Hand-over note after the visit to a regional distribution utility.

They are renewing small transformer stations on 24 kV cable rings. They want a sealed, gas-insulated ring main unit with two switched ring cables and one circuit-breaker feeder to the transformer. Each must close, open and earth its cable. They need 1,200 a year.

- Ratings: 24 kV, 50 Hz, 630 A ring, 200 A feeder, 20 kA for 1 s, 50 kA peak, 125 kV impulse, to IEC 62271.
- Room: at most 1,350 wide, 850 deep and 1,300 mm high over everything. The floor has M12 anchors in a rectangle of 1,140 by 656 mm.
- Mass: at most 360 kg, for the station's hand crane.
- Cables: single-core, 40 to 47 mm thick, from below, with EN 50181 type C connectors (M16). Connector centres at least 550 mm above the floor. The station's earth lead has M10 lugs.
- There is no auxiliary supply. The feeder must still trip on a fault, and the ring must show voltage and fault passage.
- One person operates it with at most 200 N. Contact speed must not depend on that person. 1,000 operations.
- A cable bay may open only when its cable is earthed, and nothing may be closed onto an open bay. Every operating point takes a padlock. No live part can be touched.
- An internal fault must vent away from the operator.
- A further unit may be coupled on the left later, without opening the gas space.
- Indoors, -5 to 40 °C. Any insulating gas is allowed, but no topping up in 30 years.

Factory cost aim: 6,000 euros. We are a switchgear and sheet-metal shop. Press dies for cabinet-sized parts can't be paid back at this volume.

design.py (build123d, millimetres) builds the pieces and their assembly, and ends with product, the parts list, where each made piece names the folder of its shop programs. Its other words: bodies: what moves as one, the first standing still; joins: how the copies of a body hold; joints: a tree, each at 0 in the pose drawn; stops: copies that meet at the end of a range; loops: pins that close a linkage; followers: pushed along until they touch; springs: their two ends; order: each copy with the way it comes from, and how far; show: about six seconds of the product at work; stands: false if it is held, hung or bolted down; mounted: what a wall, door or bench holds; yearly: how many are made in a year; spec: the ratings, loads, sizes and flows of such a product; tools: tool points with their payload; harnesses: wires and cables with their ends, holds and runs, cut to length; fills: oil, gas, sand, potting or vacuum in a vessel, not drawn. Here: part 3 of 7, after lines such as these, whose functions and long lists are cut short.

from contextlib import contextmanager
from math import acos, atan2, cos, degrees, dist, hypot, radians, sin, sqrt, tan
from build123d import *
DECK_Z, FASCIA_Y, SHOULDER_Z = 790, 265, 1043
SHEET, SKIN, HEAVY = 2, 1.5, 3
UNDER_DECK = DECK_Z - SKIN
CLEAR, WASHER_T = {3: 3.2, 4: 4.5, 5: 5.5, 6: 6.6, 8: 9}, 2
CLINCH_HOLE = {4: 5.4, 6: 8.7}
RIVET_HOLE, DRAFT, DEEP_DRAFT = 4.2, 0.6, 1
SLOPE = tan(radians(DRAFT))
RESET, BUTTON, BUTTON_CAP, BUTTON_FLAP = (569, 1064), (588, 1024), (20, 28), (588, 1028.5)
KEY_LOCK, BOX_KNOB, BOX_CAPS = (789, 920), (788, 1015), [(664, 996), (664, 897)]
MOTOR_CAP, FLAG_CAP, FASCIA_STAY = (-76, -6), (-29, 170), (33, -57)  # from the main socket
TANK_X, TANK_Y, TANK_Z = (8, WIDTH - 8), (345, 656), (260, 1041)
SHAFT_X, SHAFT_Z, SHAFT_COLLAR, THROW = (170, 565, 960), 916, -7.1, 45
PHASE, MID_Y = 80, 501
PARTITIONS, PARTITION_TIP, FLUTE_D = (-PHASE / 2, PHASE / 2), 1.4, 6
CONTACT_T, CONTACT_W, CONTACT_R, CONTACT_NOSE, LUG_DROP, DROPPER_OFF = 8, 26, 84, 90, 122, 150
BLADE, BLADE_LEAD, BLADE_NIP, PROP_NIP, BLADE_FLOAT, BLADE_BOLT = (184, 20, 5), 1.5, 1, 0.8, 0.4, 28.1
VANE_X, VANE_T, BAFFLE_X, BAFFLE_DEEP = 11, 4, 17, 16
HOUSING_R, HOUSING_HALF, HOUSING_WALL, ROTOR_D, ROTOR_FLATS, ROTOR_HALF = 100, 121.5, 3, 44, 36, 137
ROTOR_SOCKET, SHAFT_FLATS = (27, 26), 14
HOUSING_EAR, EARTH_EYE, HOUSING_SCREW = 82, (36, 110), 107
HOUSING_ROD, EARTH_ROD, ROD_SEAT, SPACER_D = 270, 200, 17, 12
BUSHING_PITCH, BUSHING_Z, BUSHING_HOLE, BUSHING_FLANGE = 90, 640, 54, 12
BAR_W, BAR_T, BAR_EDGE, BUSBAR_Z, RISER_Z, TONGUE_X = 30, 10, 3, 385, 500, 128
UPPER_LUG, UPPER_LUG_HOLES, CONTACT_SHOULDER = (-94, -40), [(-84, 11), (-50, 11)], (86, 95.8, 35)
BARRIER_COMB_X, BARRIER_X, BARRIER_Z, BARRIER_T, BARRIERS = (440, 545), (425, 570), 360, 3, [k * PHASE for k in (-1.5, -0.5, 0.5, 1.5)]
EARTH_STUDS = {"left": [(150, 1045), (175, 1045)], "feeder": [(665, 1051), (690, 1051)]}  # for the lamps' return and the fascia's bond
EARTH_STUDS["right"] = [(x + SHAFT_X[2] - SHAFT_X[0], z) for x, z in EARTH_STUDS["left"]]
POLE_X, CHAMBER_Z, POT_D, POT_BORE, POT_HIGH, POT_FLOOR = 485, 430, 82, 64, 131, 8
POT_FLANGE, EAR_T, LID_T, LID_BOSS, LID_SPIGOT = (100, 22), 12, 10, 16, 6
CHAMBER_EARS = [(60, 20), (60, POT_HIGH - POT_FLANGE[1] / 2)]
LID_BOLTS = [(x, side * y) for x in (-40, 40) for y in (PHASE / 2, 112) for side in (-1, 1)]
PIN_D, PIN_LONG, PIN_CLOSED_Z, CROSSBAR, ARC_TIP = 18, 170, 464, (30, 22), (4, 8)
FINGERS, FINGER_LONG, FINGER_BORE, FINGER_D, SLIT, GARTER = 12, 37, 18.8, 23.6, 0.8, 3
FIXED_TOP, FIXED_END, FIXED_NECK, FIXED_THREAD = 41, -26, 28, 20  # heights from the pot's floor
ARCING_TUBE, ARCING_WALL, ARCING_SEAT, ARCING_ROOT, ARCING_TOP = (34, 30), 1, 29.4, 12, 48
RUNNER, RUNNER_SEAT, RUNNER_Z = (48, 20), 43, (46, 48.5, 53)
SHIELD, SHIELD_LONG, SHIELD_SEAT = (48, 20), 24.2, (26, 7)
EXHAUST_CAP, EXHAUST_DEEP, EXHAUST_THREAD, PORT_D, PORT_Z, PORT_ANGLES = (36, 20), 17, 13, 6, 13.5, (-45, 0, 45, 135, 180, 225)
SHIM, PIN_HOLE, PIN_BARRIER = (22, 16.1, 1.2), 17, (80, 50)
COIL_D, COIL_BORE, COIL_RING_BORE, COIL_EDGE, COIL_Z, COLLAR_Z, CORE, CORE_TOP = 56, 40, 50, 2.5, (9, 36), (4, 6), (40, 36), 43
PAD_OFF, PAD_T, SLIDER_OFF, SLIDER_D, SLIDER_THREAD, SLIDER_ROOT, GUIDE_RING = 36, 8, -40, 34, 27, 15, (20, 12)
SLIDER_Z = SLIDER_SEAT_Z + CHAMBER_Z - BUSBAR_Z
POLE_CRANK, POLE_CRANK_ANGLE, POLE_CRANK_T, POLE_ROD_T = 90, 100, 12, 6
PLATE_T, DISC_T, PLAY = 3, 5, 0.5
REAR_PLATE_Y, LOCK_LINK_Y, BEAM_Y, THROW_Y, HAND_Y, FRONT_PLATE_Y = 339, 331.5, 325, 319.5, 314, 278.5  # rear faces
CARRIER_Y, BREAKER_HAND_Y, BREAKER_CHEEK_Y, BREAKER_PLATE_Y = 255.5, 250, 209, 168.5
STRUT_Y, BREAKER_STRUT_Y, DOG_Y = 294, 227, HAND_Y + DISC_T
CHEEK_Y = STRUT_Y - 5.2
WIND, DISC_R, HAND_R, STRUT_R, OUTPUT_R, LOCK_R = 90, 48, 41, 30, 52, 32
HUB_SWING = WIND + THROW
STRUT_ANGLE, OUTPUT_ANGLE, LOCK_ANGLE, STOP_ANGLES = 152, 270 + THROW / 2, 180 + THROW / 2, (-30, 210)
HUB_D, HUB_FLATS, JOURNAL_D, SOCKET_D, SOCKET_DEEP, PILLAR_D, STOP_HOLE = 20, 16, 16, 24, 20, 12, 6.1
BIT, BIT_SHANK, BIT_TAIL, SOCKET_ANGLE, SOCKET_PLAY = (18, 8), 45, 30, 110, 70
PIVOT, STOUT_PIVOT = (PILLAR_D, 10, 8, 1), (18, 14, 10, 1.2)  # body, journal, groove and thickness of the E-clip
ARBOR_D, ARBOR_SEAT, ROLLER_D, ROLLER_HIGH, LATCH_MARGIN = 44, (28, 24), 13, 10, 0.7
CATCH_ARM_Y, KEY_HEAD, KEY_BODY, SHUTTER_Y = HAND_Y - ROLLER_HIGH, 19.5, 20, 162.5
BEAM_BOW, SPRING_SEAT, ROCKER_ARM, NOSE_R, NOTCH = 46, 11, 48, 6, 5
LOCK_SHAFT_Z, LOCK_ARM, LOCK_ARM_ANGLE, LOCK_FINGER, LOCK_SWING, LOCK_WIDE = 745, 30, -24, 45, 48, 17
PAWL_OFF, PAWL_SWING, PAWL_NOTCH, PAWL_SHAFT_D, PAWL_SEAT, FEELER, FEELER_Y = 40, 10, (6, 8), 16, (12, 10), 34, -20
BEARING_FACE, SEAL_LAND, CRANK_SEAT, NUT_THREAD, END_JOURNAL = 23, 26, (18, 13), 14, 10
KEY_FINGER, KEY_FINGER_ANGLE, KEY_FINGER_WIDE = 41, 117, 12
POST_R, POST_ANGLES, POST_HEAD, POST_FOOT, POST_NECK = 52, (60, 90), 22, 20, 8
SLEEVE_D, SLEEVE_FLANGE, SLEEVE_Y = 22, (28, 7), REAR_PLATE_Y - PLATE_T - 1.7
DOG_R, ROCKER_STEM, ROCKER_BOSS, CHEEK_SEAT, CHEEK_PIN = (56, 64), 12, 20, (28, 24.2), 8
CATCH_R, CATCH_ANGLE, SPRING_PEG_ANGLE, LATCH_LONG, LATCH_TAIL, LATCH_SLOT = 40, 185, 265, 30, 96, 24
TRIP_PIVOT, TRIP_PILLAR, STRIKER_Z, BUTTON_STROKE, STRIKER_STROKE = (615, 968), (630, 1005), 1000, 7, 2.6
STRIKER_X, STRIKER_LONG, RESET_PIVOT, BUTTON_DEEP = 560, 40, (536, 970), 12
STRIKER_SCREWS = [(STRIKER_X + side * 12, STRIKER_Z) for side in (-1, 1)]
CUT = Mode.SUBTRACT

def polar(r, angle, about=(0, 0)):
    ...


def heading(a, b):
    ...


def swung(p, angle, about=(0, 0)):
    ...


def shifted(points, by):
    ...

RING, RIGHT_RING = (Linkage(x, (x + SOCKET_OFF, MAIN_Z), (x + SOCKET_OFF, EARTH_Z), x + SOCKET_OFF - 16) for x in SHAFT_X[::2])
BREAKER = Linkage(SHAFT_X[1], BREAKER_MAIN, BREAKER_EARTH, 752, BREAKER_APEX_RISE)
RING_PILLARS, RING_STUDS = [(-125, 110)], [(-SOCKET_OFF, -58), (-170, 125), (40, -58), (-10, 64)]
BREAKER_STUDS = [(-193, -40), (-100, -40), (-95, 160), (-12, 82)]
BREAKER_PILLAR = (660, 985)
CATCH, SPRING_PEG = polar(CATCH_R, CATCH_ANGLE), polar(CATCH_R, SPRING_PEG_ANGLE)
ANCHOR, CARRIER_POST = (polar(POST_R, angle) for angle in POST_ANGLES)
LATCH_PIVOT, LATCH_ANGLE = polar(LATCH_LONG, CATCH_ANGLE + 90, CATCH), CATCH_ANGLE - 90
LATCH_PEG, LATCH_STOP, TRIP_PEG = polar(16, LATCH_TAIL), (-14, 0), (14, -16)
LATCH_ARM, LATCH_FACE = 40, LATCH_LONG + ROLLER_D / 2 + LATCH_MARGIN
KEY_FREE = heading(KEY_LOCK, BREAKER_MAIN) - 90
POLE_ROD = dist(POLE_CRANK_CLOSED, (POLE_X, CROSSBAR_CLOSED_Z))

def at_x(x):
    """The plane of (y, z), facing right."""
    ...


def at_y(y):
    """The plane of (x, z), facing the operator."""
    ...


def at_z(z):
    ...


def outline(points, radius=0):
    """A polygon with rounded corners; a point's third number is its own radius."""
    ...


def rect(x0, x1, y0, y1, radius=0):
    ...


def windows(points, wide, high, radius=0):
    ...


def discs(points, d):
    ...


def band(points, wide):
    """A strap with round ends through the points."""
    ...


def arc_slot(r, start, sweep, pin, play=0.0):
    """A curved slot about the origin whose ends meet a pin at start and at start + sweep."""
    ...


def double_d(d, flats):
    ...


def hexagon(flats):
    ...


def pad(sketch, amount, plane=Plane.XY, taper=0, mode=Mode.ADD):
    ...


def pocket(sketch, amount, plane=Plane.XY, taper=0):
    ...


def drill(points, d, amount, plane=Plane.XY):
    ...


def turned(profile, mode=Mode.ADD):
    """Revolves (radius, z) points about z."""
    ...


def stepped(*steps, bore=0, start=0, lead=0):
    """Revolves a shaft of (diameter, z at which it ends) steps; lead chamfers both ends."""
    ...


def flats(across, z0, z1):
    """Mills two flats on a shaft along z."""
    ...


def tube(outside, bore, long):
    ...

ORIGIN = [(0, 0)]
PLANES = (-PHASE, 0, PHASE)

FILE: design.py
def arc_chamber():
    with BuildPart(mode=Mode.PRIVATE) as room:
        pad(windows(ORIGIN, 2 * HOUSING_R + 10, PHASE - PARTITION_TIP), HOUSING_R, at_x(0), DEEP_DRAFT)
        pad(discs(ORIGIN, 2 * (HOUSING_R - HOUSING_WALL)), PHASE, at_z(-PHASE / 2), mode=Mode.INTERSECT)
    return room.part


def cooling_grids():
    """They lie beside the fixed contacts, behind the vanes, so the gas that has passed the arc leaves by them."""
    with BuildPart(mode=Mode.PRIVATE) as grids:
        pad(windows([(y, z + off) for z in PLANES for y in (-6, 6) for off in (-29, -16, 16, 29)], 9, 10), -2 * HOUSING_WALL, at_x(HOUSING_R), DRAFT)
    return grids.part


def between_ears(hole_x):
    """The room between the ears at a moulding's two ends. It opens toward the cavity."""
    half = lambda x: HOUSING_HALF - HOUSING_WALL + (x - hole_x + 3) * SLOPE
    return outline([(0, -half(0)), (HOUSING_R, -half(HOUSING_R)), (HOUSING_R, half(HOUSING_R)), (0, half(0))])


def fluted_drum():
    """A flute over each partition keeps the wall even."""
    with BuildPart() as drum:
        stepped((2 * HOUSING_R, HOUSING_HALF), start=-HOUSING_HALF)
        revolve(Plane.XZ * discs([(HOUSING_R + 2, z) for z in PARTITIONS], FLUTE_D), Axis.Z, mode=CUT)
    return drum.part


def contact_notches():
    """Between them the two halves grip the upper and the lower contacts."""
    with BuildPart() as notches:
        pad(windows([(side * HOUSING_R, z) for z in PLANES for side in (-1, 1)], 40, CONTACT_T + CONTACT_W * SLOPE), CONTACT_W / 2, at_x(0), DRAFT)
    return notches.part


def make_switch_housing():
    """One of two like halves: an arc chamber a phase, each with a cooling grid."""
    with BuildPart() as half:
        r, ends, t, long = HOUSING_R, at_z(-HOUSING_HALF), HOUSING_WALL, 2 * HOUSING_HALF
        slots = [(0, z) for z in PLANES]
        pad(outline([(26, 60), (r - 6, 60), (r - 6, r - 6, 12), (26, r - 5)]), long, ends)
        pocket(between_ears(HOUSING_EAR), r, at_y(r))
        add(fluted_drum())
        pocket(rect(-r, 0, -r, r), long, ends)
        pad(rect(0, t, -r - 3, r + 3), long, ends)
        pad(windows([(0, z) for z in PARTITIONS], 2 * HOUSING_SCREW + 14, 22, 4), t, at_x(0))
        pad(windows(slots, CONTACT_W + 2 * t, CONTACT_T + 2 * t, 2), 15, at_x(r - t), DRAFT)
        chamber = arc_chamber()
        with Locations(*[(0, 0, z) for z in PLANES]):
            add(chamber, mode=CUT)
        add(cooling_grids(), mode=CUT)
        drill([(HOUSING_EAR, HOUSING_EAR)], SPACER_D + 0.2, long, ends)
        drill(ORIGIN, ROTOR_D + 0.6, long, ends)
        pocket(windows(slots, CONTACT_W, CONTACT_T - 0.04), 25, at_x(r - 10))
        pocket(windows(slots, CONTACT_W + 0.28, CONTACT_T + 0.24), -15, at_x(r - t + 15), DRAFT)
        add(contact_notches(), mode=CUT)
        drill([(side * HOUSING_SCREW, z) for side in (-1, 1) for z in PARTITIONS], CLEAR[6], t, at_x(0))
    return half.part


def make_rotor():
    """Carries three blade pairs. On opening, each vane squeezes the gas against a baffle to half its room; its slot is the nozzle that blows it over the blade's tip, along the arc."""
    with BuildPart() as rotor:
        stepped((ROTOR_D, ROTOR_HALF), start=-ROTOR_HALF)
        reach, half, gap, root = HOUSING_R - 5, PHASE / 2 - 3, CONTACT_T / 2 + 1, CONTACT_R - CONTACT_W / 2 - 4
        for z in PLANES:
            for side in (-1, 1):
                vane = [(10, -half), (reach, -half), (reach, -gap), (root, -gap), (root, gap), (reach, gap), (reach, half), (10, half)]
                pad(outline([(side * y, z + up) for y, up in vane]), side * VANE_T, at_x(side * VANE_X))
        pocket(windows([(0, z) for z in PLANES], BLADE[1] + 0.1, CONTACT_T + 2 * (BLADE[2] + BLADE_FLOAT)), ROTOR_D, at_y(ROTOR_D / 2))
        flats(ROTOR_FLATS, -ROTOR_HALF, POLE_CRANK_T - ROTOR_HALF)
        flats(ROTOR_FLATS, ROTOR_HALF - POLE_CRANK_T, ROTOR_HALF)
        pocket(hexagon(ROTOR_SOCKET[0]).rotate(Axis.Z, 90), -ROTOR_SOCKET[1], at_z(ROTOR_HALF))
    return rotor.part


SOCKET_IN_ROTOR = Pos(0, 0, ROTOR_HALF - ROTOR_SOCKET[1]) * Rot(0, 0, 90)


def make_rotor_socket():
    """Cast into the rotor, it takes the shaft's flats: 100 N m put 32 MPa on the resin round it."""
    with BuildPart() as socket:
        across, long = ROTOR_SOCKET
        pad(hexagon(across), long)
        pocket(double_d(HUB_D - 0.03, SHAFT_FLATS - 0.03).rotate(Axis.Z, 90), long)
    return socket.part


def make_upper_baffle():
    """Shuts off a chamber from rotor to wall, just beyond the vane's swing. Its cheeks are bonded to the chamber's sides."""
    with BuildPart() as baffle:
        wide = PHASE - PARTITION_TIP - 2 * BAFFLE_X * tan(radians(DEEP_DRAFT))
        pad(rect(BAFFLE_X, BAFFLE_X + BAFFLE_DEEP, 15, HOUSING_R), PHASE, at_z(-PHASE / 2))
        add(arc_chamber(), mode=Mode.INTERSECT)
        pocket(outline([(BAFFLE_X, 15), (BAFFLE_X + BAFFLE_DEEP, 15), (BAFFLE_X + BAFFLE_DEEP, 15 + BAFFLE_DEEP / 2), (BAFFLE_X + HOUSING_WALL, 15.1)]), PHASE, at_z(-PHASE / 2))
        pocket(windows(ORIGIN, 3 * HOUSING_R, wide - 4), HOUSING_WALL - BAFFLE_DEEP, at_x(BAFFLE_X + BAFFLE_DEEP), 3)
    return baffle.part


def make_lower_baffle():
    """The cable contact passes through its notch."""
    with BuildPart() as baffle:
        add(make_upper_baffle())
        pocket(windows([(HOUSING_R, 0)], 2 * (HOUSING_R - CONTACT_R) + CONTACT_W + 6, CONTACT_T + 0.8), -HOUSING_WALL, at_x(BAFFLE_X + HOUSING_WALL), DEEP_DRAFT)
    return baffle.part


def make_blade():
    with BuildPart() as blade:
        long, wide, t = BLADE
        pad(band([(0, (wide - long) / 2), (0, (long - wide) / 2)], wide), t)
        chamfer(blade.edges().group_by(Axis.Z)[0], BLADE_LEAD)  # leads the fixed contact in
        drill([(0, -BLADE_BOLT), (0, BLADE_BOLT), (0, 0)], 5.2, t)
    return blade.part


def make_blade_spacer():
    """Shorter than the contacts are thick: it carries the springs only while the blades are free."""
    return tube(12, 5.2, CONTACT_T - BLADE_NIP)


def make_blade_prop():
    """Holds a pair apart at its middle only, so that in a fault the blades' own pull on each other goes to their tips: 300 N a face at 50 kA."""
    with BuildPart() as prop:
        half = (CONTACT_T - PROP_NIP) / 2
        stepped((5, -half), (10, half), (5, half + 4), start=-half - 4, lead=0.4)
    return prop.part


def make_blade_spring():
    """Wire 1.4, 4 active coils, ground ends, 13.6 free: 80 N, of which 62 reach each greased face; 12.5 N m of friction for a closed switch."""
    return tube(9, 6.2, 10)


def make_bus_contact():
    """It goes through the housing's wall from inside, so its shoulders keep it from being drawn out of the blades."""
    with BuildPart() as contact:
        x0, x1, wide = CONTACT_SHOULDER
        pad(band([(CONTACT_NOSE, 0), (DROPPER_OFF, 0)], CONTACT_W), CONTACT_T)
        pad(rect(x0, x1, -wide / 2, wide / 2, 3), CONTACT_T)
        drill([(DROPPER_OFF, 0)], CLEAR[8], CONTACT_T)
    return contact.part


def make_cable_contact():
    """Its arc meets the blade both when closed and when earthed."""
    with BuildPart() as contact:
        lugs = [(0, -LUG_DROP), (-BUSHING_PITCH, -LUG_DROP)]
        pad(arc_slot(CONTACT_R, 180, 90, CONTACT_W - 2), CONTACT_T)
        pad(band([(0, -CONTACT_R), *lugs], CONTACT_W), CONTACT_T)
        pad(rect(-HOUSING_R - 4, -CONTACT_R, -CONTACT_W / 2, CONTACT_W / 2, 3), CONTACT_T)
        drill(lugs, CLEAR[8], CONTACT_T)
    return contact.part


def make_earth_contact():
    with BuildPart() as contact:
        half, eye, (x, y) = CONTACT_W / 2, 10, EARTH_EYE
        pad(outline([(-half, CONTACT_NOSE), (half, CONTACT_NOSE), (half, y - eye), (x, y - eye), (x, y + eye), (-half, y + eye, 8)]), CONTACT_T)
        pad(discs([(0, CONTACT_NOSE)], CONTACT_W), CONTACT_T)
        pad(discs([EARTH_EYE], 2 * eye), CONTACT_T)
        drill([EARTH_EYE], 8.4, CONTACT_T)
    return contact.part


def make_feeder_contact():
    """Joins the feeder's link to the breaker's sliding contact and to the earthing blade."""
    with BuildPart() as contact:
        x = POLE_X + SLIDER_OFF - SHAFT_X[1]
        lugs = [(BUSHING_PITCH, -LUG_DROP), (0, -LUG_DROP), (x, SLIDER_Z - SHAFT_Z)]
        pad(band([lugs[0], (x, -LUG_DROP), lugs[2]], CONTACT_W), CONTACT_T)
        pad(band([(0, -CONTACT_R), (0, 6 - LUG_DROP)], CONTACT_W), CONTACT_T)
        drill(lugs, CLEAR[8], CONTACT_T)
    return contact.part


def make_housing_spacer():
    return tube(SPACER_D, 9, 2 * HOUSING_HALF)


def make_earth_spacer():
    return tube(18, 9, PHASE - CONTACT_T)


def crank_seat(play=0):
    """A square with turned corners."""
    with BuildSketch() as sketch:
        d, across = (size + play for size in CRANK_SEAT)
        Circle(d / 2)
        Rectangle(across, across, mode=Mode.INTERSECT)
    return sketch.sketch


def drive_shaft_blank():
    """The seals' lips clear thread and square, and climb a cone of 14 degrees to their land. Its z counts forward from the tank's face."""
    with BuildPart() as shaft:
        rotor, crank, tip = (TANK_Y[0] - y for y in (MID_Y - ROTOR_HALF, HAND_Y - DISC_T, FASCIA_Y + 1))
        stepped((HUB_D, rotor), (26, SHAFT_COLLAR), (HUB_D, SEAL_LAND), (CRANK_SEAT[0], crank - 0.3), (9.6, crank + 2.7), (12, crank + NUT_THREAD),
                (END_JOURNAL - 0.15, tip - 8), (8, tip), start=rotor - 25, lead=0.4)
        turned([(0, SEAL_LAND), (HUB_D / 2, SEAL_LAND), (CRANK_SEAT[0] / 2, SEAL_LAND + 4), (0, SEAL_LAND + 4)])
    return shaft.part


def make_drive_shaft():
    with BuildPart() as shaft:
        rotor, crank, tip = (TANK_Y[0] - y for y in (MID_Y - ROTOR_HALF, HAND_Y, FASCIA_Y + 1))
        add(drive_shaft_blank())
        flats(SHAFT_FLATS, rotor - 25, rotor)
        pocket(discs(ORIGIN, HUB_D) - windows(ORIGIN, CRANK_SEAT[1], CRANK_SEAT[1]), DISC_T, at_z(crank))
        flats(6, tip - 8, tip)
    return shaft.part


def make_pointer():
    """Its bar lies level when earthed, slants when open and stands upright when closed."""
    with BuildPart() as pointer:
        turned([(0, 0), (5.9, 0), (6, 8, 0.6), (11, 8), (11, 10.5), (0, 10.5)])
        pad(windows(ORIGIN, 20, 3, 1), 1.5, at_z(10.5))
        pocket(double_d(7.95, 5.95), 8)
        pocket(double_d(8.06, 6.06), 8, taper=DRAFT)
    return pointer.part


# ================================================================ rotating-arc breaker
CRANK_RELIEFS = [polar(ROTOR_D / 2 - 0.5, half + side * degrees(acos(ROTOR_FLATS / ROTOR_D))) for half in (0, 180) for side in (-1, 1)]
POLES, SLIDER_RIBS = [(0, y) for y in PLANES], [(-LID_BOSS - LID_SPIGOT, -14), (-8, 0)]
CORE_FLARE = [(CORE[0] / 2, COIL_Z[1] + 1), (RUNNER[0] / 2, CORE_TOP - 1)]
PROUD = 0.5  # the contacts' shoulders stand out of the resin, so the pads are clamped on metal


def pot_room():
    """What one pole takes of the block: its contacts and coil, which are cast in, and the gas room over them."""
    with BuildPart(mode=Mode.PRIVATE) as room:
        top, r = POT_HIGH - POT_FLOOR, POT_BORE / 2
        stepped((FIXED_NECK, 0), (COIL_D, COIL_Z[1]), start=-POT_FLOOR)
        fillet(room.edges().filter_by(GeomType.CIRCLE).group_by(SortBy.RADIUS)[-1].sort_by(Axis.Z)[0], COIL_EDGE)
        turned([(0, COIL_Z[1]), (CORE[0] / 2, COIL_Z[1]), *CORE_FLARE, (RUNNER[0] / 2, CORE_TOP), (r - 1, CORE_TOP, 4), (r, top - LID_SPIGOT), (r, top), (0, top)])
    return room.part


def make_pole_block():
    """Three round pots in one casting, with no seam between the phases. At 25 bar from the arc their walls bear 9 MPa."""
    with BuildPart() as block:
        wide, t = POT_FLANGE
        pad(discs(POLES, POT_D), POT_HIGH - PROUD, at_z(PROUD))
        pad(windows(ORIGIN, 36, 2 * PHASE), POT_HIGH - PROUD, at_z(PROUD))
        pad(windows(ORIGIN, wide, 2 * HOUSING_HALF), -t, at_z(POT_HIGH))
        for side in (-1, 1):
            for x, z in CHAMBER_EARS:
                pad(band([(-x, z), (x, z)], t), side * EAR_T, at_y(side * HOUSING_HALF))
        room = pot_room()
        with Locations(*[(*p, POT_FLOOR) for p in POLES]):
            add(room, mode=CUT)
        drill([(side * x, z) for x, z in CHAMBER_EARS for side in (-1, 1)], 8.4, 2 * HOUSING_HALF, at_y(HOUSING_HALF))
        drill(LID_BOLTS, 8.4, -t, at_z(POT_HIGH))
    return block.part


def make_pole_lid():
    """Carries the sliding contacts, and so the feeder's conductors. Its spigots are bonded into the pots, in a glue line of 0.5 that takes up the castings' scatter; eight bolts share the 24 kN of 25 bar."""
    with BuildPart() as lid:
        pad(windows(ORIGIN, POT_FLANGE[0], 2 * HOUSING_HALF, 4), LID_T)
        pad(discs(POLES, POT_BORE - 1), -LID_SPIGOT)
        pad(discs(POLES, SLIDER_D + 14), LID_BOSS - PROUD)
        drill(POLES, SLIDER_D - 4, -LID_BOSS - LID_SPIGOT, at_z(LID_BOSS))
        for z0, z1 in SLIDER_RIBS:
            drill(POLES, SLIDER_D, z1 - z0, at_z(LID_BOSS + z0))
        drill(LID_BOLTS, CLEAR[8], LID_T)
    return lid.part


def make_chamber_spacer():
    return tube(14, 9, 2 * (HOUSING_HALF - EAR_T))


def contact_pad(off, stud):
    """A nut clamps it on a contact's shoulder; its tab is bent to lie on the conductor."""
    with BuildPart() as strap:
        drop, lap, radius, r = BUSBAR_Z - CHAMBER_Z, -CONTACT_T / 2, 10, off - 20
        x0, x1, root = off - 12, off + 12, lap + radius + 4
        pad(outline([(-20, -20, 16), (r, -20, 12), (r, root, 3), (x0, root), (x1, root), (x1, root + 18, 8), (-20, root + 18, 24)]), -PAD_T)
        pad(outline([(root, 0), (lap - PAD_T, 0, radius + PAD_T), (lap - PAD_T, drop - 14), (lap, drop - 14), (lap, -PAD_T, radius), (root, -PAD_T)]), x1 - x0, at_x(x0))
        fillet(strap.edges().filter_by(Axis.Y).group_by(Axis.Z)[0], 8)
        drill(ORIGIN, stud + 0.5, -PAD_T)
        drill([(off, drop)], CLEAR[8], PAD_T, at_y(lap))
    return strap.part


def make_breaker_pad():
    return contact_pad(PAD_OFF, FIXED_THREAD)


def make_slider_pad():
    return contact_pad(-SLIDER_OFF, SLIDER_THREAD)


def finger_section(top):
    """A tulip's wall from the outside of its root, over the garter's groove and the crest that bears on the pin, to the inside of its root."""
    r, crest, bore, groove = FINGER_D / 2, PIN_D / 2, FINGER_BORE / 2, top - 2 - GARTER
    return [(r, top - FINGER_LONG), (r, groove), (r - 1, groove), (r - 1, top - 2), (r, top - 2), (r, top),
            (crest + 1, top), (crest, top - 2), (crest, groove), (bore, groove - 2), (bore, top - FINGER_LONG + 1)]


def slit(top, deep):
    for k in range(FINGERS // 2):
        pocket(windows(ORIGIN, 2 * COIL_D, SLIT).rotate(Axis.Z, 360 / FINGERS * k), -deep, at_z(top))


def fixed_contact_blank():
    with BuildPart() as contact:
        stud, neck, rim, (seat, _) = FIXED_THREAD / 2, FIXED_NECK / 2, COIL_RING_BORE / 2 + 0.04, COLLAR_Z
        turned([(6, FIXED_END), (stud - 1, FIXED_END), (stud, FIXED_END + 1), (stud, -POT_FLOOR), (neck, -POT_FLOOR), (neck, 0), (rim, 0), (rim, seat - 0.4), (rim - 0.4, seat), *finger_section(FIXED_TOP), (6, 1)])
    return contact.part


def make_fixed_contact():
    """A tulip of twelve fingers, 137 mm2. At 50 kA their pull on each other adds 23 N to the garter's 12 N a finger, against 8 N that lift it. Gas leaves through its bore."""
    with BuildPart() as contact:
        add(fixed_contact_blank())
        slit(FIXED_TOP, FINGER_LONG - 3)
    return contact.part


def exhaust_cap_blank():
    with BuildPart() as cap:
        r, high = EXHAUST_CAP[0] / 2, EXHAUST_CAP[1]
        turned([(0, 0), (r, 0), (r, high, 3), (0, high)])
        drill(ORIGIN, FIXED_THREAD - 1.5, EXHAUST_DEEP)
    return cap.part


def make_exhaust_cap():
    """The nut that clamps the pad. Its floor takes the jet off the busbar; its ports split the gas, cool it and send it along the duct, and take a pin spanner."""
    with BuildPart() as cap:
        add(exhaust_cap_blank())
        drill(ORIGIN, FIXED_THREAD, EXHAUST_THREAD)
        for angle in PORT_ANGLES:
            drill(ORIGIN, PORT_D, EXHAUST_CAP[0], Plane(origin=(0, 0, PORT_Z), z_dir=(*polar(1, angle), 0)))
    return cap.part


def arcing_contact_blank():
    with BuildPart() as contact:
        (foot, bore), crest, seat, rim = (d / 2 for d in ARCING_TUBE), PIN_D / 2, ARCING_SEAT / 2, CORE[1] / 2 + 0.02
        r, lip, groove = bore + ARCING_WALL, ARCING_TOP - 1, ARCING_TOP - 1 - GARTER
        turned([(bore, COLLAR_Z[1]), (foot, COLLAR_Z[1]), (foot, COIL_Z[0]), (rim, COIL_Z[0]), (rim, ARCING_ROOT - 0.4), (rim - 0.4, ARCING_ROOT), (r, ARCING_ROOT),
                (r, groove), (seat, groove), (seat, lip), (r, lip), (r, ARCING_TOP), (crest + 1, ARCING_TOP), (crest, lip - 0.5), (crest, groove + 0.5), (bore, FIXED_TOP - 0.5)])
    return contact.part


def make_arcing_contact():
    """Fed only through the coil, it holds the pin for 7.5 after the fixed contact has let go, so the coil is live before the arc strikes.
    Within 2 of travel the arc goes over to the runner. The garter makes its thin fingers follow 0.6 of wear."""
    with BuildPart() as contact:
        add(arcing_contact_blank())
        slit(ARCING_TOP, ARCING_TOP - ARCING_ROOT - 0.5)
    return contact.part


def make_arc_collar():
    """Centres the arcing contact on the fixed one, and insulates it."""
    with BuildPart() as collar:
        stepped((COIL_RING_BORE - 1, COLLAR_Z[1]), (ARCING_TUBE[1] - 0.1, COIL_Z[0]), bore=FINGER_D + 0.1, start=COLLAR_Z[0])
    return collar.part


def make_coil_ring():
    """Pressed on the fixed contact's flange, it feeds the coil's outer layer; the inner layer ends on the arcing contact."""
    with BuildPart() as ring:
        turned([(COIL_RING_BORE / 2, 0), (COIL_D / 2, 0, COIL_EDGE), (COIL_D / 2, COIL_Z[0]), (COIL_RING_BORE / 2, COIL_Z[0])])
    return ring.part


def make_arc_core():
    """Carries the runner and leads its current to the coil's inner end. It shrouds both tulips, and the mould seals on its head, the widest thing over the resin."""
    with BuildPart() as core:
        (r, bore), seat, (shoulder, top, _) = (d / 2 for d in CORE), RUNNER_SEAT / 2 - 0.05, RUNNER_Z
        turned([(bore, COIL_Z[0]), (r, COIL_Z[0]), *CORE_FLARE, (RUNNER[0] / 2, shoulder), (seat, shoulder), (seat, top), (bore, top)])
    return core.part


def make_arc_runner():
    """The closed ring of tungsten-copper on which the coil spins the arc. Nothing slides on it."""
    with BuildPart() as ring:
        (r, bore), seat, (skirt, floor, top) = (d / 2 for d in RUNNER), RUNNER_SEAT / 2, RUNNER_Z
        turned([(bore, floor), (seat, floor), (seat, skirt), (r, skirt), (r, top, 6), (bore, top, 2)])
    return ring.part


def make_arc_coil():
    """Six turns of 28 mm2, under 7 of resin. It carries current only while the arc burns: 20 kA for 15 ms warm it by 45 K."""
    with BuildPart() as coil:
        stepped((COIL_D, COIL_Z[1]), bore=COIL_BORE, start=COIL_Z[0])
        stepped((COIL_RING_BORE - 4, COIL_Z[0]), bore=ARCING_TUBE[0], start=COLLAR_Z[1])  # its inner end, led under the core and round the arcing contact
    return coil.part


def make_moving_pin():
    with BuildPart() as pin:
        stepped((14, ARC_TIP[1]), (PIN_D, PIN_LONG - SHIM[2]), (16, PIN_LONG + CROSSBAR[1] + 10), bore=10, start=ARC_TIP[0], lead=0.8)
    return pin.part


def make_arc_tip():
    with BuildPart() as tip:
        seat, top = ARC_TIP
        turned([(5, 0), (PIN_D / 2, 0, 2.5), (PIN_D / 2, top), (7.03, top), (7.03, seat), (5, seat)])
    return tip.part


def sliding_contact_blank():
    """Its z counts from the shoulder for the pad. Two ribs key it into the lid; the spigot under them takes the shield."""
    with BuildPart() as contact:
        r, bore, stud, ((foot, low), (high, _)) = SLIDER_D / 2, FINGER_BORE / 2, SLIDER_THREAD / 2, SLIDER_RIBS
        seat, end = SHIELD_SEAT[0] / 2 + 0.02, foot - SHIELD_SEAT[1]
        turned([(bore, end), (seat - 0.5, end), (seat, end + 0.5), (seat, foot), (r, foot), (r, low), (r - 2, low), (r - 2, high), (r, high), (r, 0), (stud, 0), (stud, SLIDER_ROOT - 1), (stud - 1, SLIDER_ROOT),
                *finger_section(SLIDER_ROOT + FINGER_LONG)[:-1]])
    return contact.part


def make_sliding_contact():
    """A tulip like the fixed contact's. Under it a guide ring centres the pin and keeps the arc's gas in the pot."""
    with BuildPart() as contact:
        add(sliding_contact_blank())
        drill(ORIGIN, *GUIDE_RING)
        slit(SLIDER_ROOT + FINGER_LONG, FINGER_LONG - 3)
    return contact.part


def make_pin_shield():
    """The open pin's tip stands just inside it: 145 kV across the gap make 10.3 kV/mm on its nose, of the 10.7 that the gas holds."""
    with BuildPart() as shield:
        (r, bore), neck, seat, deep = (d / 2 for d in SHIELD), SLIDER_D / 2, SHIELD_SEAT[0] / 2, SHIELD_SEAT[1] + 0.5
        turned([(seat, 0), (seat, -deep), (bore, -deep), (bore, -SHIELD_LONG, 2), (r, -SHIELD_LONG, 11.5), (r, -5, 4), (neck, -5), (neck, 0)])
    return shield.part


def make_crossbar():
    """The pins have 0.5 of play all round in it: each lines up in its own guide before its nut is tightened."""
    with BuildPart() as bar:
        pad(windows(ORIGIN, *CROSSBAR), 2 * ROTOR_HALF, at_y(ROTOR_HALF))
        drill([(0, y) for y in PLANES], PIN_HOLE, CROSSBAR[1], at_z(-CROSSBAR[1] / 2))
        floor = ROTOR_HALF - POLE_CRANK_T - 2
        for side in (-1, 1):
            revolve(outline([(0, side * ROTOR_HALF), (5, side * ROTOR_HALF), (5, side * floor), (0, side * (floor - 3))]), Axis.Y, mode=CUT)
    return bar.part

def make_pin_barrier():
    """Bonded astride the crossbar, it parts the jets from the pins' bores."""
    with BuildPart() as barrier:
        (wide, high), (x, y) = PIN_BARRIER, (size / 2 for size in CROSSBAR)
        pad(rect(-wide / 2, wide / 2, -y, high, 8), BARRIER_T)
        pocket(rect(-x - 0.1, x + 0.1, -y, y), BARRIER_T)
        drill([(2 - x, y - 2), (x - 2, y - 2)], 7, BARRIER_T)
    return barrier.part


def make_pole_crank():
    with BuildPart() as crank:
        pin = polar(POLE_CRANK, POLE_CRANK_ANGLE)
        pad(discs(ORIGIN, 66), POLE_CRANK_T)
        pad(band([(0, 0), pin], 28), POLE_CRANK_T)
        fillet(crank.edges().filter_by(Axis.Z).filter_by(lambda e: abs(hypot(e.center().X, e.center().Y) - 33) < 0.01 and e.center().Y > 1), 6)
        pocket(double_d(ROTOR_D + 0.16, ROTOR_FLATS + 0.16), POLE_CRANK_T)
        drill(CRANK_RELIEFS, 3, POLE_CRANK_T)
        drill([pin], 10, POLE_CRANK_T)
    return crank.part


def strap(long, wide, t, holes, far_eye=16):
    with BuildPart() as link:
        pad(band([(0, 0), (long, 0)], wide), t)
        for x, d, eye in zip((0, long), holes, (16, far_eye)):
            pad(discs([(x, 0)], max(wide, eye)), t)
            drill([(x, 0)], d, t)
    return link.part


def make_pole_rod():
    return strap(POLE_ROD, 24, POLE_ROD_T, (12.1, 12.1))


def shoulder_pin(seat, seat_long, d, long, head, oversize=0.03):
    """Seated in z below 0; a link runs on the shoulder, under the head."""
    with BuildPart() as pin:
        stepped((seat + oversize, 0), (d, long), (head, long + 1.8), start=-seat_long, lead=0.4)
    return pin.part


def make_rod_pin():
    """Bonded with epoxy, as a press fit relaxes in warm laminate: its seat leaves room for the glue."""
    return shoulder_pin(10, POLE_CRANK_T, 12, POLE_ROD_T + PLAY + 0.2, 17, -0.08)


# ================================================================ mechanisms
PIVOT_SEAT, PIVOT_D, PIVOT_HOLE, PIVOT_BUSH = 7, 7.94, 8, 10


def make_ring_rear_plate():
    with BuildPart() as plate:
        pad(outline([(-220, -78), (ROCKER_ARM + 10, -78), (ROCKER_ARM + 10, 166), (-188, 166), (-188, 40), (-220, 0)], 8), PLATE_T)
        drill(RING.local(RING.main, RING.earth), 20, PLATE_T)
        drill(RING.local(RING.shaft), 44.2, PLATE_T)
        drill(RING.local(*RING.stops, *RING.tappets, *RING.buffers, RING.rocker), STOP_HOLE, PLATE_T)
        drill(RING_PILLARS, CLEAR[6], PLATE_T)
        drill(RING_STUDS, CLEAR[8], PLATE_T)
        drill(RING.local(*EARTH_STUDS["left"]), 4, PLATE_T)
    return plate.part


def make_ring_front_plate():
    with BuildPart() as plate:
        pad(outline([(-202, -74), (-90, -74), (-60, -40), (-20, -40), (10, -68), (51, -68), (51, 20), (ROCKER_ARM + 10, 50), (ROCKER_ARM + 10, 78), (51, 108), (51, 164), (-20, 164), (-135, 122), (-175, 45), (-224, -12)], 8), PLATE_T)
        drill(RING.local(RING.main, RING.earth), SOCKET_D, PLATE_T)
        drill(RING.local(RING.shaft), END_JOURNAL, PLATE_T)
        drill(RING.local(*RING.stops, *RING.tappets, *RING.buffers, RING.rocker), STOP_HOLE, PLATE_T)
        drill(RING_PILLARS, CLEAR[6], PLATE_T)
        drill([FASCIA_STAY], CLINCH_HOLE[6], PLATE_T)
        pocket(rect(-110, -45, 5, 95, 12), PLATE_T)  # for greasing
    return plate.part


def make_breaker_rear_plate():
    with BuildPart() as plate:
        m = BREAKER
        pad(outline([(-259, -56), (54, -56), (54, 204), (-234, 204), (-234, 70), (-259, 35)], 8), PLATE_T)
        drill(m.local(m.main, m.earth), 20, PLATE_T)
        drill(m.local(m.shaft), 44.2, PLATE_T)
        drill(m.local(*m.stops, *m.tappets, *m.buffers, m.rocker), STOP_HOLE, PLATE_T)
        drill(m.local(BREAKER_PILLAR, TRIP_PIVOT, RESET_PIVOT, TRIP_PILLAR), CLEAR[6], PLATE_T)
        drill(m.local(*STRIKER_SCREWS), CLEAR[4], PLATE_T)
        drill(m.local(BUTTON), 5.1, PLATE_T)
        drill(BREAKER_STUDS, CLEAR[8], PLATE_T)
        drill(m.local(*EARTH_STUDS["feeder"]), 4, PLATE_T)
    return plate.part


def make_breaker_front_plate():
    with BuildPart() as plate:
        m = BREAKER
        pad(outline([(-30, -36), (52, -36), (52, 202), (-40, 202), (-110, 140), (-110, 110)], 8), PLATE_T)
        drill(m.local(m.main, m.earth), SOCKET_D, PLATE_T)
        drill(m.local(*m.stops), STOP_HOLE, PLATE_T)
        drill(m.local(m.rocker, BREAKER_PILLAR), CLEAR[6], PLATE_T)
        drill(m.local(polar(7, KEY_FREE + 45, KEY_LOCK)), 46, PLATE_T)  # the key cam swings in it
        pocket(band(m.local(KEY_LOCK, polar(KEY_FINGER - 3, KEY_FINGER_ANGLE, KEY_LOCK)), KEY_FINGER_WIDE + 5), PLATE_T)  # lets the key finger through
    return plate.part


def make_trip_plate():
    with BuildPart() as plate:
        m = BREAKER
        pad(outline(m.local((518, 817), (612, 817), (633, 870), (641, 960), (641, 1020), (602, 1046), (570, 1046), (524, 980), (496, 872)), 8), PLATE_T)
        drill(m.local(m.shaft), END_JOURNAL, PLATE_T)
        drill(m.local(TRIP_PIVOT, RESET_PIVOT, TRIP_PILLAR), CLEAR[6], PLATE_T)
        drill(m.local(*m.tappets, *m.buffers), STOP_HOLE, PLATE_T)
        drill(m.local(BUTTON), 6.1, PLATE_T)
    return plate.part


def pillar(front_y, rocker_y=None, sizes=PIVOT, shoulder_y=HAND_Y):
    """Spaces the plates. With rocker_y, a lever turns on it there, between a shoulder and an E-clip."""
    with BuildPart() as post:
        foot, (body, journal, groove, t) = REAR_PLATE_Y - PLATE_T, sizes
        long = foot - front_y
        if rocker_y:
            clip = foot - rocker_y + DISC_T + 0.2
            nose = [(journal - 0.06, clip + t + 2), (groove, long)] if sizes == STOUT_PIVOT else [(journal - 0.06, long)]  # slim where the breaker's strut passes
            stepped((body, foot - shoulder_y), (journal - 0.06, clip), (groove, clip + t + 0.05), *nose, lead=0.4)
        else:
            stepped((body, long), lead=0.4)
        drill(ORIGIN, 6, 12)
        drill(ORIGIN, 6, -12, at_z(long))
    return post.part


def make_pillar():
    return pillar(FRONT_PLATE_Y)


def make_pivot_pillar():
    return pillar(FRONT_PLATE_Y, HAND_Y)


def make_rocker_pillar():
    return pillar(FRONT_PLATE_Y, HAND_Y, PIVOT, DOG_Y)


def make_long_pillar():
    return pillar(BREAKER_PLATE_Y)


def make_long_pivot_pillar():
    return pillar(BREAKER_PLATE_Y, BREAKER_HAND_Y, STOUT_PIVOT, DOG_Y)


def hub_bush(thrust_y):
    with BuildPart() as bush:
        stepped((20.05, PLATE_T), (22, REAR_PLATE_Y - thrust_y - 0.1), bore=JOURNAL_D, lead=0.3)
    return bush.part


def make_hub_bush():
    return hub_bush(THROW_Y)


def make_short_hub_bush():
    return hub_bush(SLEEVE_Y)


SLEEVE_TIP = THROW_Y - CATCH_ARM_Y - 0.2


def make_trip_sleeve():
    """The trip disc's bearing, 30 long, so the opening spring can't cock it: friction takes 6 of 38 N m. A nut clamps the disc on its flange, at z 0."""
    with BuildPart() as sleeve:
        flange_d, t = SLEEVE_FLANGE
        stepped((SLEEVE_D, -t), (flange_d, 0), (SLEEVE_D, SLEEVE_TIP), bore=JOURNAL_D, start=THROW_Y - SLEEVE_Y, lead=0.8)
    return sleeve.part


def dog_socket():
    """A bore with two dogs, between which the lever's bit has SOCKET_PLAY of free turn."""
    with BuildSketch() as sketch:
        Circle(BIT[0] / 2 + 0.2)
        for way in (SOCKET_ANGLE - 90, SOCKET_ANGLE + 90):
            apex = polar((BIT[1] / 2 + 0.1) / cos(radians(SOCKET_PLAY / 2)), way)
            Polygon(apex, polar(20, way - 90 + SOCKET_PLAY / 2, apex), polar(20, way + 90 - SOCKET_PLAY / 2, apex), align=None, mode=CUT)
        fillet(sketch.vertices().sort_by_distance((0, 0, 0))[2:], 3.4)
    return sketch.sketch


def socket_hub(disc_y, plate_y, nose, journal_y=HAND_Y):
    """Past dead centre it runs ahead of the lever, so the hand can't slow the contacts. Its z counts forward from the rear plate's back."""
    with BuildPart() as hub:
        seat, shoulder, neck = REAR_PLATE_Y - journal_y, REAR_PLATE_Y - disc_y + DISC_T, REAR_PLATE_Y - plate_y - 0.2
        stepped((JOURNAL_D - 0.1, seat), (HUB_D + 0.05, shoulder), (28, neck), (SOCKET_D - 0.1, neck + nose), lead=0.8)
        flats(HUB_FLATS + 0.05, seat, shoulder)
        pocket(dog_socket(), -SOCKET_DEEP, at_z(neck + nose))
    return hub.part


def make_ring_hub():
    with BuildPart() as hub:
        add(socket_hub(HAND_Y, FRONT_PLATE_Y, 9))
        flats(CHEEK_SEAT[1], REAR_PLATE_Y - CHEEK_Y, REAR_PLATE_Y - FRONT_PLATE_Y)
    return hub.part


def make_breaker_hub():
    return socket_hub(BREAKER_CHEEK_Y, BREAKER_PLATE_Y, 4)


def make_breaker_main_hub():
    """Its longer journal carries the trip sleeve."""
    return socket_hub(BREAKER_CHEEK_Y, BREAKER_PLATE_Y, 4, CATCH_ARM_Y)


def stopped_disc(swing, stops=STOP_ANGLES):
    """A disc whose rim is cut back so that a pillar stops it at both ends of its swing."""
    pad(discs(ORIGIN, 2 * DISC_R), DISC_T)
    for angle in stops:
        pocket(arc_slot(DISC_R, angle, swing, PILLAR_D, 0.6), DISC_T)


def notched_disc():
    """A disc on a socket's hub, with a notch that is on top when it stands open."""
    pad(discs(ORIGIN, 2 * HAND_R), DISC_T)
    root = (0, HAND_R - NOTCH + NOSE_R - NOSE_R / cos(radians(30)))
    pocket(outline([(*root, 2), polar(16, 30, root), polar(16, 150, root)]), DISC_T)
    pocket(double_d(HUB_D, HUB_FLATS), DISC_T)
    drill([polar(STRUT_R, STRUT_ANGLE)], 10, DISC_T)


def make_hand_disc():
    """Only when it stands open does the rocker's nose drop into its upper notch, and the cover pawl into its square one."""
    with BuildPart() as disc:
        notched_disc()
        pocket(windows([(-HAND_R, 0)], 2 * PAWL_NOTCH[0], PAWL_NOTCH[1], 0.5), DISC_T)
    return disc.part


def make_key_disc():
    """The key finger swings into its notch when the socket stands open. When it stands closed, the lobe stops the key far short of where it comes out."""
    with BuildPart() as disc:
        pad(arc_slot(HAND_R - 1, 90 + HUB_SWING - 20, 50, 20), DISC_T)
        notched_disc()
    return disc.part


def lost_motion():
    """The strut's pin runs free in this slot until it is past dead centre: by 15 degrees or more on making, by 26 or more on breaking."""
    pocket(arc_slot(STRUT_R, STRUT_ANGLE - WIND, WIND, 10, 0.6), DISC_T)


def dog_notch(linkage, side):
    """Takes the dog's tooth while the disc stands open. Its flanks curve about the rocker's pivot, so no blow lifts the tooth. side: 1 on a main disc, -1 on an earth disc."""
    pivot = [(side * ROCKER_ARM, linkage.span / 2)]
    lane = discs(pivot, 2 * (DOG_R[1] + PLAY)) - discs(pivot, 2 * (DOG_R[0] - PLAY))
    with BuildSketch(mode=Mode.PRIVATE) as notch:
        add((lane - discs(ORIGIN, 2 * (DISC_R - NOTCH - 1))) & rect(-16, 16, 0, DISC_R + 1))
        fillet(notch.vertices().sort_by_distance((0, 0, 0))[:2], 0.6)
    pocket(notch.sketch, DISC_T)


def throw_disc(linkage, *sides):
    with BuildPart() as disc:
        output = polar(OUTPUT_R, OUTPUT_ANGLE)
        stopped_disc(THROW)
        pad(band([(0, 0), output], 20), DISC_T)
        lost_motion()
        for side in sides:
            dog_notch(linkage, side)
        drill(ORIGIN, JOURNAL_D, DISC_T)
        drill([output, polar(LOCK_R, LOCK_ANGLE)], PIVOT_SEAT, DISC_T)
    return disc.part


def make_throw_disc():
    return throw_disc(RING, 1, -1)


def make_feeder_earth_disc():
    return throw_disc(BREAKER, -1)


def make_carrier_disc():
    with BuildPart() as disc:
        stopped_disc(THROW, STOP_ANGLES[:1])
        pad(band([(0, 0), CARRIER_POST], POST_HEAD + 2), DISC_T)
        lost_motion()
        pocket(double_d(*ARBOR_SEAT), DISC_T)
        drill([CARRIER_POST], 10, DISC_T)
    return disc.part


def latch_point(p):
    """A point of the latch, on the trip disc."""
    return swung(shifted([p], LATCH_PIVOT)[0], LATCH_ANGLE, LATCH_PIVOT)


def make_trip_disc():
    with BuildPart() as disc:
        output, stop = polar(OUTPUT_R, OUTPUT_ANGLE), latch_point(LATCH_STOP)
        stopped_disc(THROW, STOP_ANGLES[:1])
        pad(band([(0, 0), output], 20), DISC_T)
        pad(band([LATCH_PIVOT, stop, SPRING_PEG], 20), DISC_T)
        pad(band([(0, 0), ANCHOR], POST_HEAD + 2), DISC_T)
        fillet(disc.edges().filter_by(Axis.Z).filter_by(lambda e: abs(hypot(e.center().X, e.center().Y) - DISC_R) < 0.01).sort_by_distance((*ANCHOR, 0))[:2], 2)
        dog_notch(BREAKER, 1)
        drill(ORIGIN, SLEEVE_D + 0.05, DISC_T)
        drill([output, LATCH_PIVOT], PIVOT_SEAT, DISC_T)
        drill([ANCHOR], 10.3, DISC_T)
        drill([stop, SPRING_PEG], 4, DISC_T)
    return disc.part


def make_carrier_post():
    """The spring's leg lies close to the carrier, under the head."""
    with BuildPart() as post:
        stepped((10.05, 0), (PILLAR_D, POST_NECK), (POST_HEAD, POST_NECK + 3), start=-DISC_T, lead=0.4)
    return post.part


ANCHOR_FOOT, ANCHOR_STUD = THROW_Y - CATCH_ARM_Y, DISC_T + 7.5


def make_anchor_post():
    """A nut draws its wide foot onto the trip disc with 15 kN; the leg's 19 N m would lift it only under 6 kN. A screwed washer shuts the leg in."""
    with BuildPart() as post:
        stepped((10, 0), (POST_FOOT, ANCHOR_FOOT), (PILLAR_D, ANCHOR_FOOT + POST_NECK), start=-ANCHOR_STUD, lead=0.6)
        drill(ORIGIN, 6, -12, at_z(ANCHOR_FOOT + POST_NECK))
    return post.part


def make_latch():
    """Hooks the trip disc to the carrier's roller, which lies along its x. The hook's face is square to that line, so its 950 N don't lift it; 19 N on the tail do."""
    with BuildPart() as latch:
        face, r = LATCH_FACE, ROLLER_D / 2
        pad(outline([(0, -4), (18, r + 0.3, 3), (face, r + 0.3, 1), (face, -2), (face + 2, -2), (face + 8, 7, 2), (face + 1, 14, 4), (12, 14, 6), (0, 8)]), DISC_T)
        pad(band([(0, 0), polar(LATCH_ARM + 5, LATCH_TAIL)], 10), DISC_T)
        pad(band([(0, 0), swung(LATCH_STOP, -LATCH_SLOT / 2)], 20), DISC_T)
        pocket(arc_slot(-LATCH_STOP[0], 180 - LATCH_SLOT, LATCH_SLOT, 4, 0.4), DISC_T)
        drill(ORIGIN, PIVOT_HOLE, DISC_T)
        drill([LATCH_PEG], 4, DISC_T)
    return latch.part


def make_latch_pin():
    with BuildPart() as pin:
        stepped((PIVOT_SEAT + 0.03, 0), (PIVOT_D, DISC_T + PLAY + 0.2), (10, 15), start=-DISC_T, lead=0.4)
    return pin.part


class Torsion:
    """A torsion spring about the origin: its rear leg presses one post anticlockwise, its front leg another clockwise. A post is (place, diameter); preload is in degrees; beyond: how far a leg runs on past its post."""

    def __init__(self, r, wire, coils, preload, rear, front, beyond=4):
        self.r, self.wire, self.pitch, self.preload = r, wire, min(1.12 * wire, wire + 0.4), preload
        offs = [r + wire / 2 + d / 2 for _, d in (rear, front)]
        leans = [degrees(acos(off / hypot(*p))) for off, (p, _) in zip(offs, (rear, front))]
        self.legs = [sqrt(hypot(*p) ** 2 - off**2) + beyond for off, (p, _) in zip(offs, (rear, front))]
        self.start, self.end = heading((0, 0), rear[0]) + leans[0], heading((0, 0), front[0]) - leans[1]
        self.turns = coils + (self.end - self.start) % 360 / 360
        self.high = self.turns * self.pitch
        self.tips = (*polar(self.legs[0], self.start - 90, polar(r, self.start)), 0), (*polar(self.legs[1], self.end + 90, polar(r, self.end)), self.high)

    def part(self):
        with BuildPart() as spring:
            stepped((2 * self.r + self.wire, self.high + self.wire / 2), bore=2 * self.r - self.wire, start=-self.wire / 2)
            for tip, leg, way in zip(self.tips, self.legs, (self.start + 90, self.end - 90)):
                pad(discs(ORIGIN, 0.98 * self.wire), leg, Plane(origin=tip, z_dir=(*polar(1, way), 0)))
        return spring.part


OPENING_SPRING = Torsion(26, 7, 4, 75, (ANCHOR, PILLAR_D), (CARRIER_POST, PILLAR_D), 12)  # seated on its arbor: 38 N m latched, 14 tripped; the poles ask 20 and 9
LATCH_SPRING = Torsion(6, 1, 3, 40, ((SPRING_PEG[0] - LATCH_PIVOT[0], SPRING_PEG[1] - LATCH_PIVOT[1]), 4), (swung(LATCH_PEG, LATCH_ANGLE), 4))
TRIP_SPRING = Torsion(6, 1, 3, 60, (TRIP_PEG, 4), ((TRIP_PILLAR[0] - TRIP_PIVOT[0], TRIP_PILLAR[1] - TRIP_PIVOT[1]), PILLAR_D))
PAWL_PEG = (-4, 20)
PAWL_SPRING = Torsion(10, 1.6, 4, 60, ((25, UNDER_DECK - SHEET - LOCK_SHAFT_Z - 2.7), 0), (swung(PAWL_PEG, PAWL_SWING), 4))  # its long leg bears under the shelf


def make_opening_spring():
    return OPENING_SPRING.part()


def make_latch_spring():
    return LATCH_SPRING.part()


def make_trip_spring():
    return TRIP_SPRING.part()


def make_spring_arbor():
    """Turns on the hub, and takes the carrier's torque to the catch arm. Its z counts forward from the arm's back."""
    with BuildPart() as arbor:
        shoulder, (seat, across) = CATCH_ARM_Y - CARRIER_Y, (size + 0.06 for size in ARBOR_SEAT)
        stepped((seat, DISC_T), (ARBOR_D, shoulder), (seat, shoulder + DISC_T), bore=HUB_D + 0.2, lead=0.4)
        flats(across, 0, DISC_T)
        flats(across, shoulder, shoulder + DISC_T)
    return arbor.part


def make_catch_arm():
    with BuildPart() as arm:
        pad(discs(ORIGIN, 42), DISC_T)
        pad(band([(0, 0), CATCH], 18), DISC_T)
        pocket(double_d(*ARBOR_SEAT), DISC_T)
        drill([CATCH], 5, DISC_T)
    return arm.part


def make_catch_roller():
    with BuildPart() as roller:
        stepped((ROLLER_D, -1), (9.5, 0), (5, 13), start=-ROLLER_HIGH, lead=0.3)
        pocket(hexagon(3), 3, at_z(-ROLLER_HIGH))
    return roller.part


def make_cheek_spacer():
    return tube(25, HUB_D + 0.2, BREAKER_HAND_Y - DISC_T - BREAKER_CHEEK_Y)


def make_earth_hub_spacer():
    return tube(25, HUB_D + 0.2, HAND_Y - DISC_T - BREAKER_HAND_Y)


def make_strut_pin():
    """Carries the strut between hand disc and cheek, and drives the throw disc behind them."""
    with BuildPart() as pin:
        eye, cheek = HAND_Y - STRUT_Y, HAND_Y - CHEEK_Y
        stepped((10.03, DISC_T), (14, eye - 5.1), (9.94, cheek), (CHEEK_PIN + 0.03, cheek + DISC_T), start=-DISC_T - PLAY, lead=0.4)
    return pin.part


def make_pin_cheek():
    """Ties the strut pin's front end to the hub, so the pin is borne on both sides of the strut: 1,830 N put 32 MPa on this seat."""
    with BuildPart() as cheek:
        pin = polar(STRUT_R, STRUT_ANGLE)
        pad(discs(ORIGIN, CHEEK_SEAT[0] + 7), DISC_T)
        pad(band([(0, 0), pin], CHEEK_PIN + 7), DISC_T)
        pocket(double_d(*(size - 0.06 for size in CHEEK_SEAT)), DISC_T)
        drill([pin], CHEEK_PIN, DISC_T)
    return cheek.part


def make_breaker_strut_pin():
    with BuildPart() as pin:
        stepped((10.03, BREAKER_HAND_Y - BREAKER_CHEEK_Y + DISC_T), start=-DISC_T - PLAY, lead=0.4)
    return pin.part


def make_drive_pin():
    """Drives the breaker's earth disc. Its head seats on the hand disc."""
    with BuildPart() as pin:
        stepped((10.05, DISC_T), (13, DISC_T + 5), start=-DISC_T - PLAY, lead=0.4)
    return pin.part


def make_eye_spacer():
    return tube(14, 10.1, BREAKER_STRUT_Y - 5.1 - BREAKER_CHEEK_Y)


def strut_end(spigot, stem, long, bore, eye):
    """An eye across y, a seat with a spigot for the spring's end coil, and the stem or sleeve that guides it along z."""
    with BuildPart() as end:
        stepped((18, SPRING_SEAT - 3), (28, SPRING_SEAT), (spigot, SPRING_SEAT + 4), (stem, long), start=-9, lead=0.4)
        pocket(windows([(0, -10), (0, 10)], 20, 10), SPRING_SEAT + 6, at_z(-9))
        drill(ORIGIN, eye, 10, at_y(5))
        if bore:
            drill(ORIGIN, bore, SPRING_SEAT - long, at_z(long))
    return end.part


def make_strut_sleeve():
    return strut_end(18.15, 16, 66, 10, 10)


def make_strut_rod():
    return strut_end(17.5, 9.94, 73, 0, 10)


def make_breaker_strut_sleeve():
    return strut_end(17.95, 16, 84, 10, 10.1)


def make_breaker_strut_rod():
    return strut_end(17.3, 9.94, 96, 0, 10.1)


def make_strut_spring():
    """Wire 5, 9.5 active coils, ground ends, preset, 15 longer when free: 400 N when open, 830 N when closed or earthed, 1,830 N (860 MPa) at dead centre."""
    return tube(28, 18, RING.spring)


def make_breaker_strut_spring():
    """Wire 5.6, 14 active coils, ground ends, preset, 15.5 longer when free: 600 N when open, 870 N when closed or earthed, 1,920 N (650 MPa) at dead centre."""
    return tube(29, 17.8, BREAKER.spring)


def summing_beam(linkage):
    with BuildPart() as beam:
        long = dist(*linkage.beam)
        pad(band([(0, 0), (20, BEAM_BOW), (long - 18, BEAM_BOW), (long + 2, 0)], 22), DISC_T)
        drill([(0, 0), (linkage.apex_along, BEAM_BOW)], PIVOT_BUSH, DISC_T)
        pad(band([(long - 1, 0), (long + 7, 0)], 20), DISC_T)
        pocket(band([(long - 1, 0), (long + 7, 0)], PIVOT_HOLE + 0.1), DISC_T)
    return beam.part


def make_ring_beam():
    return summing_beam(RING)


def make_breaker_beam():
    return summing_beam(BREAKER)


def make_ring_drive_link():
    return strap(dist(RING.apex, RING.crank), 16, DISC_T, (PIVOT_SEAT, PIVOT_BUSH), 20)
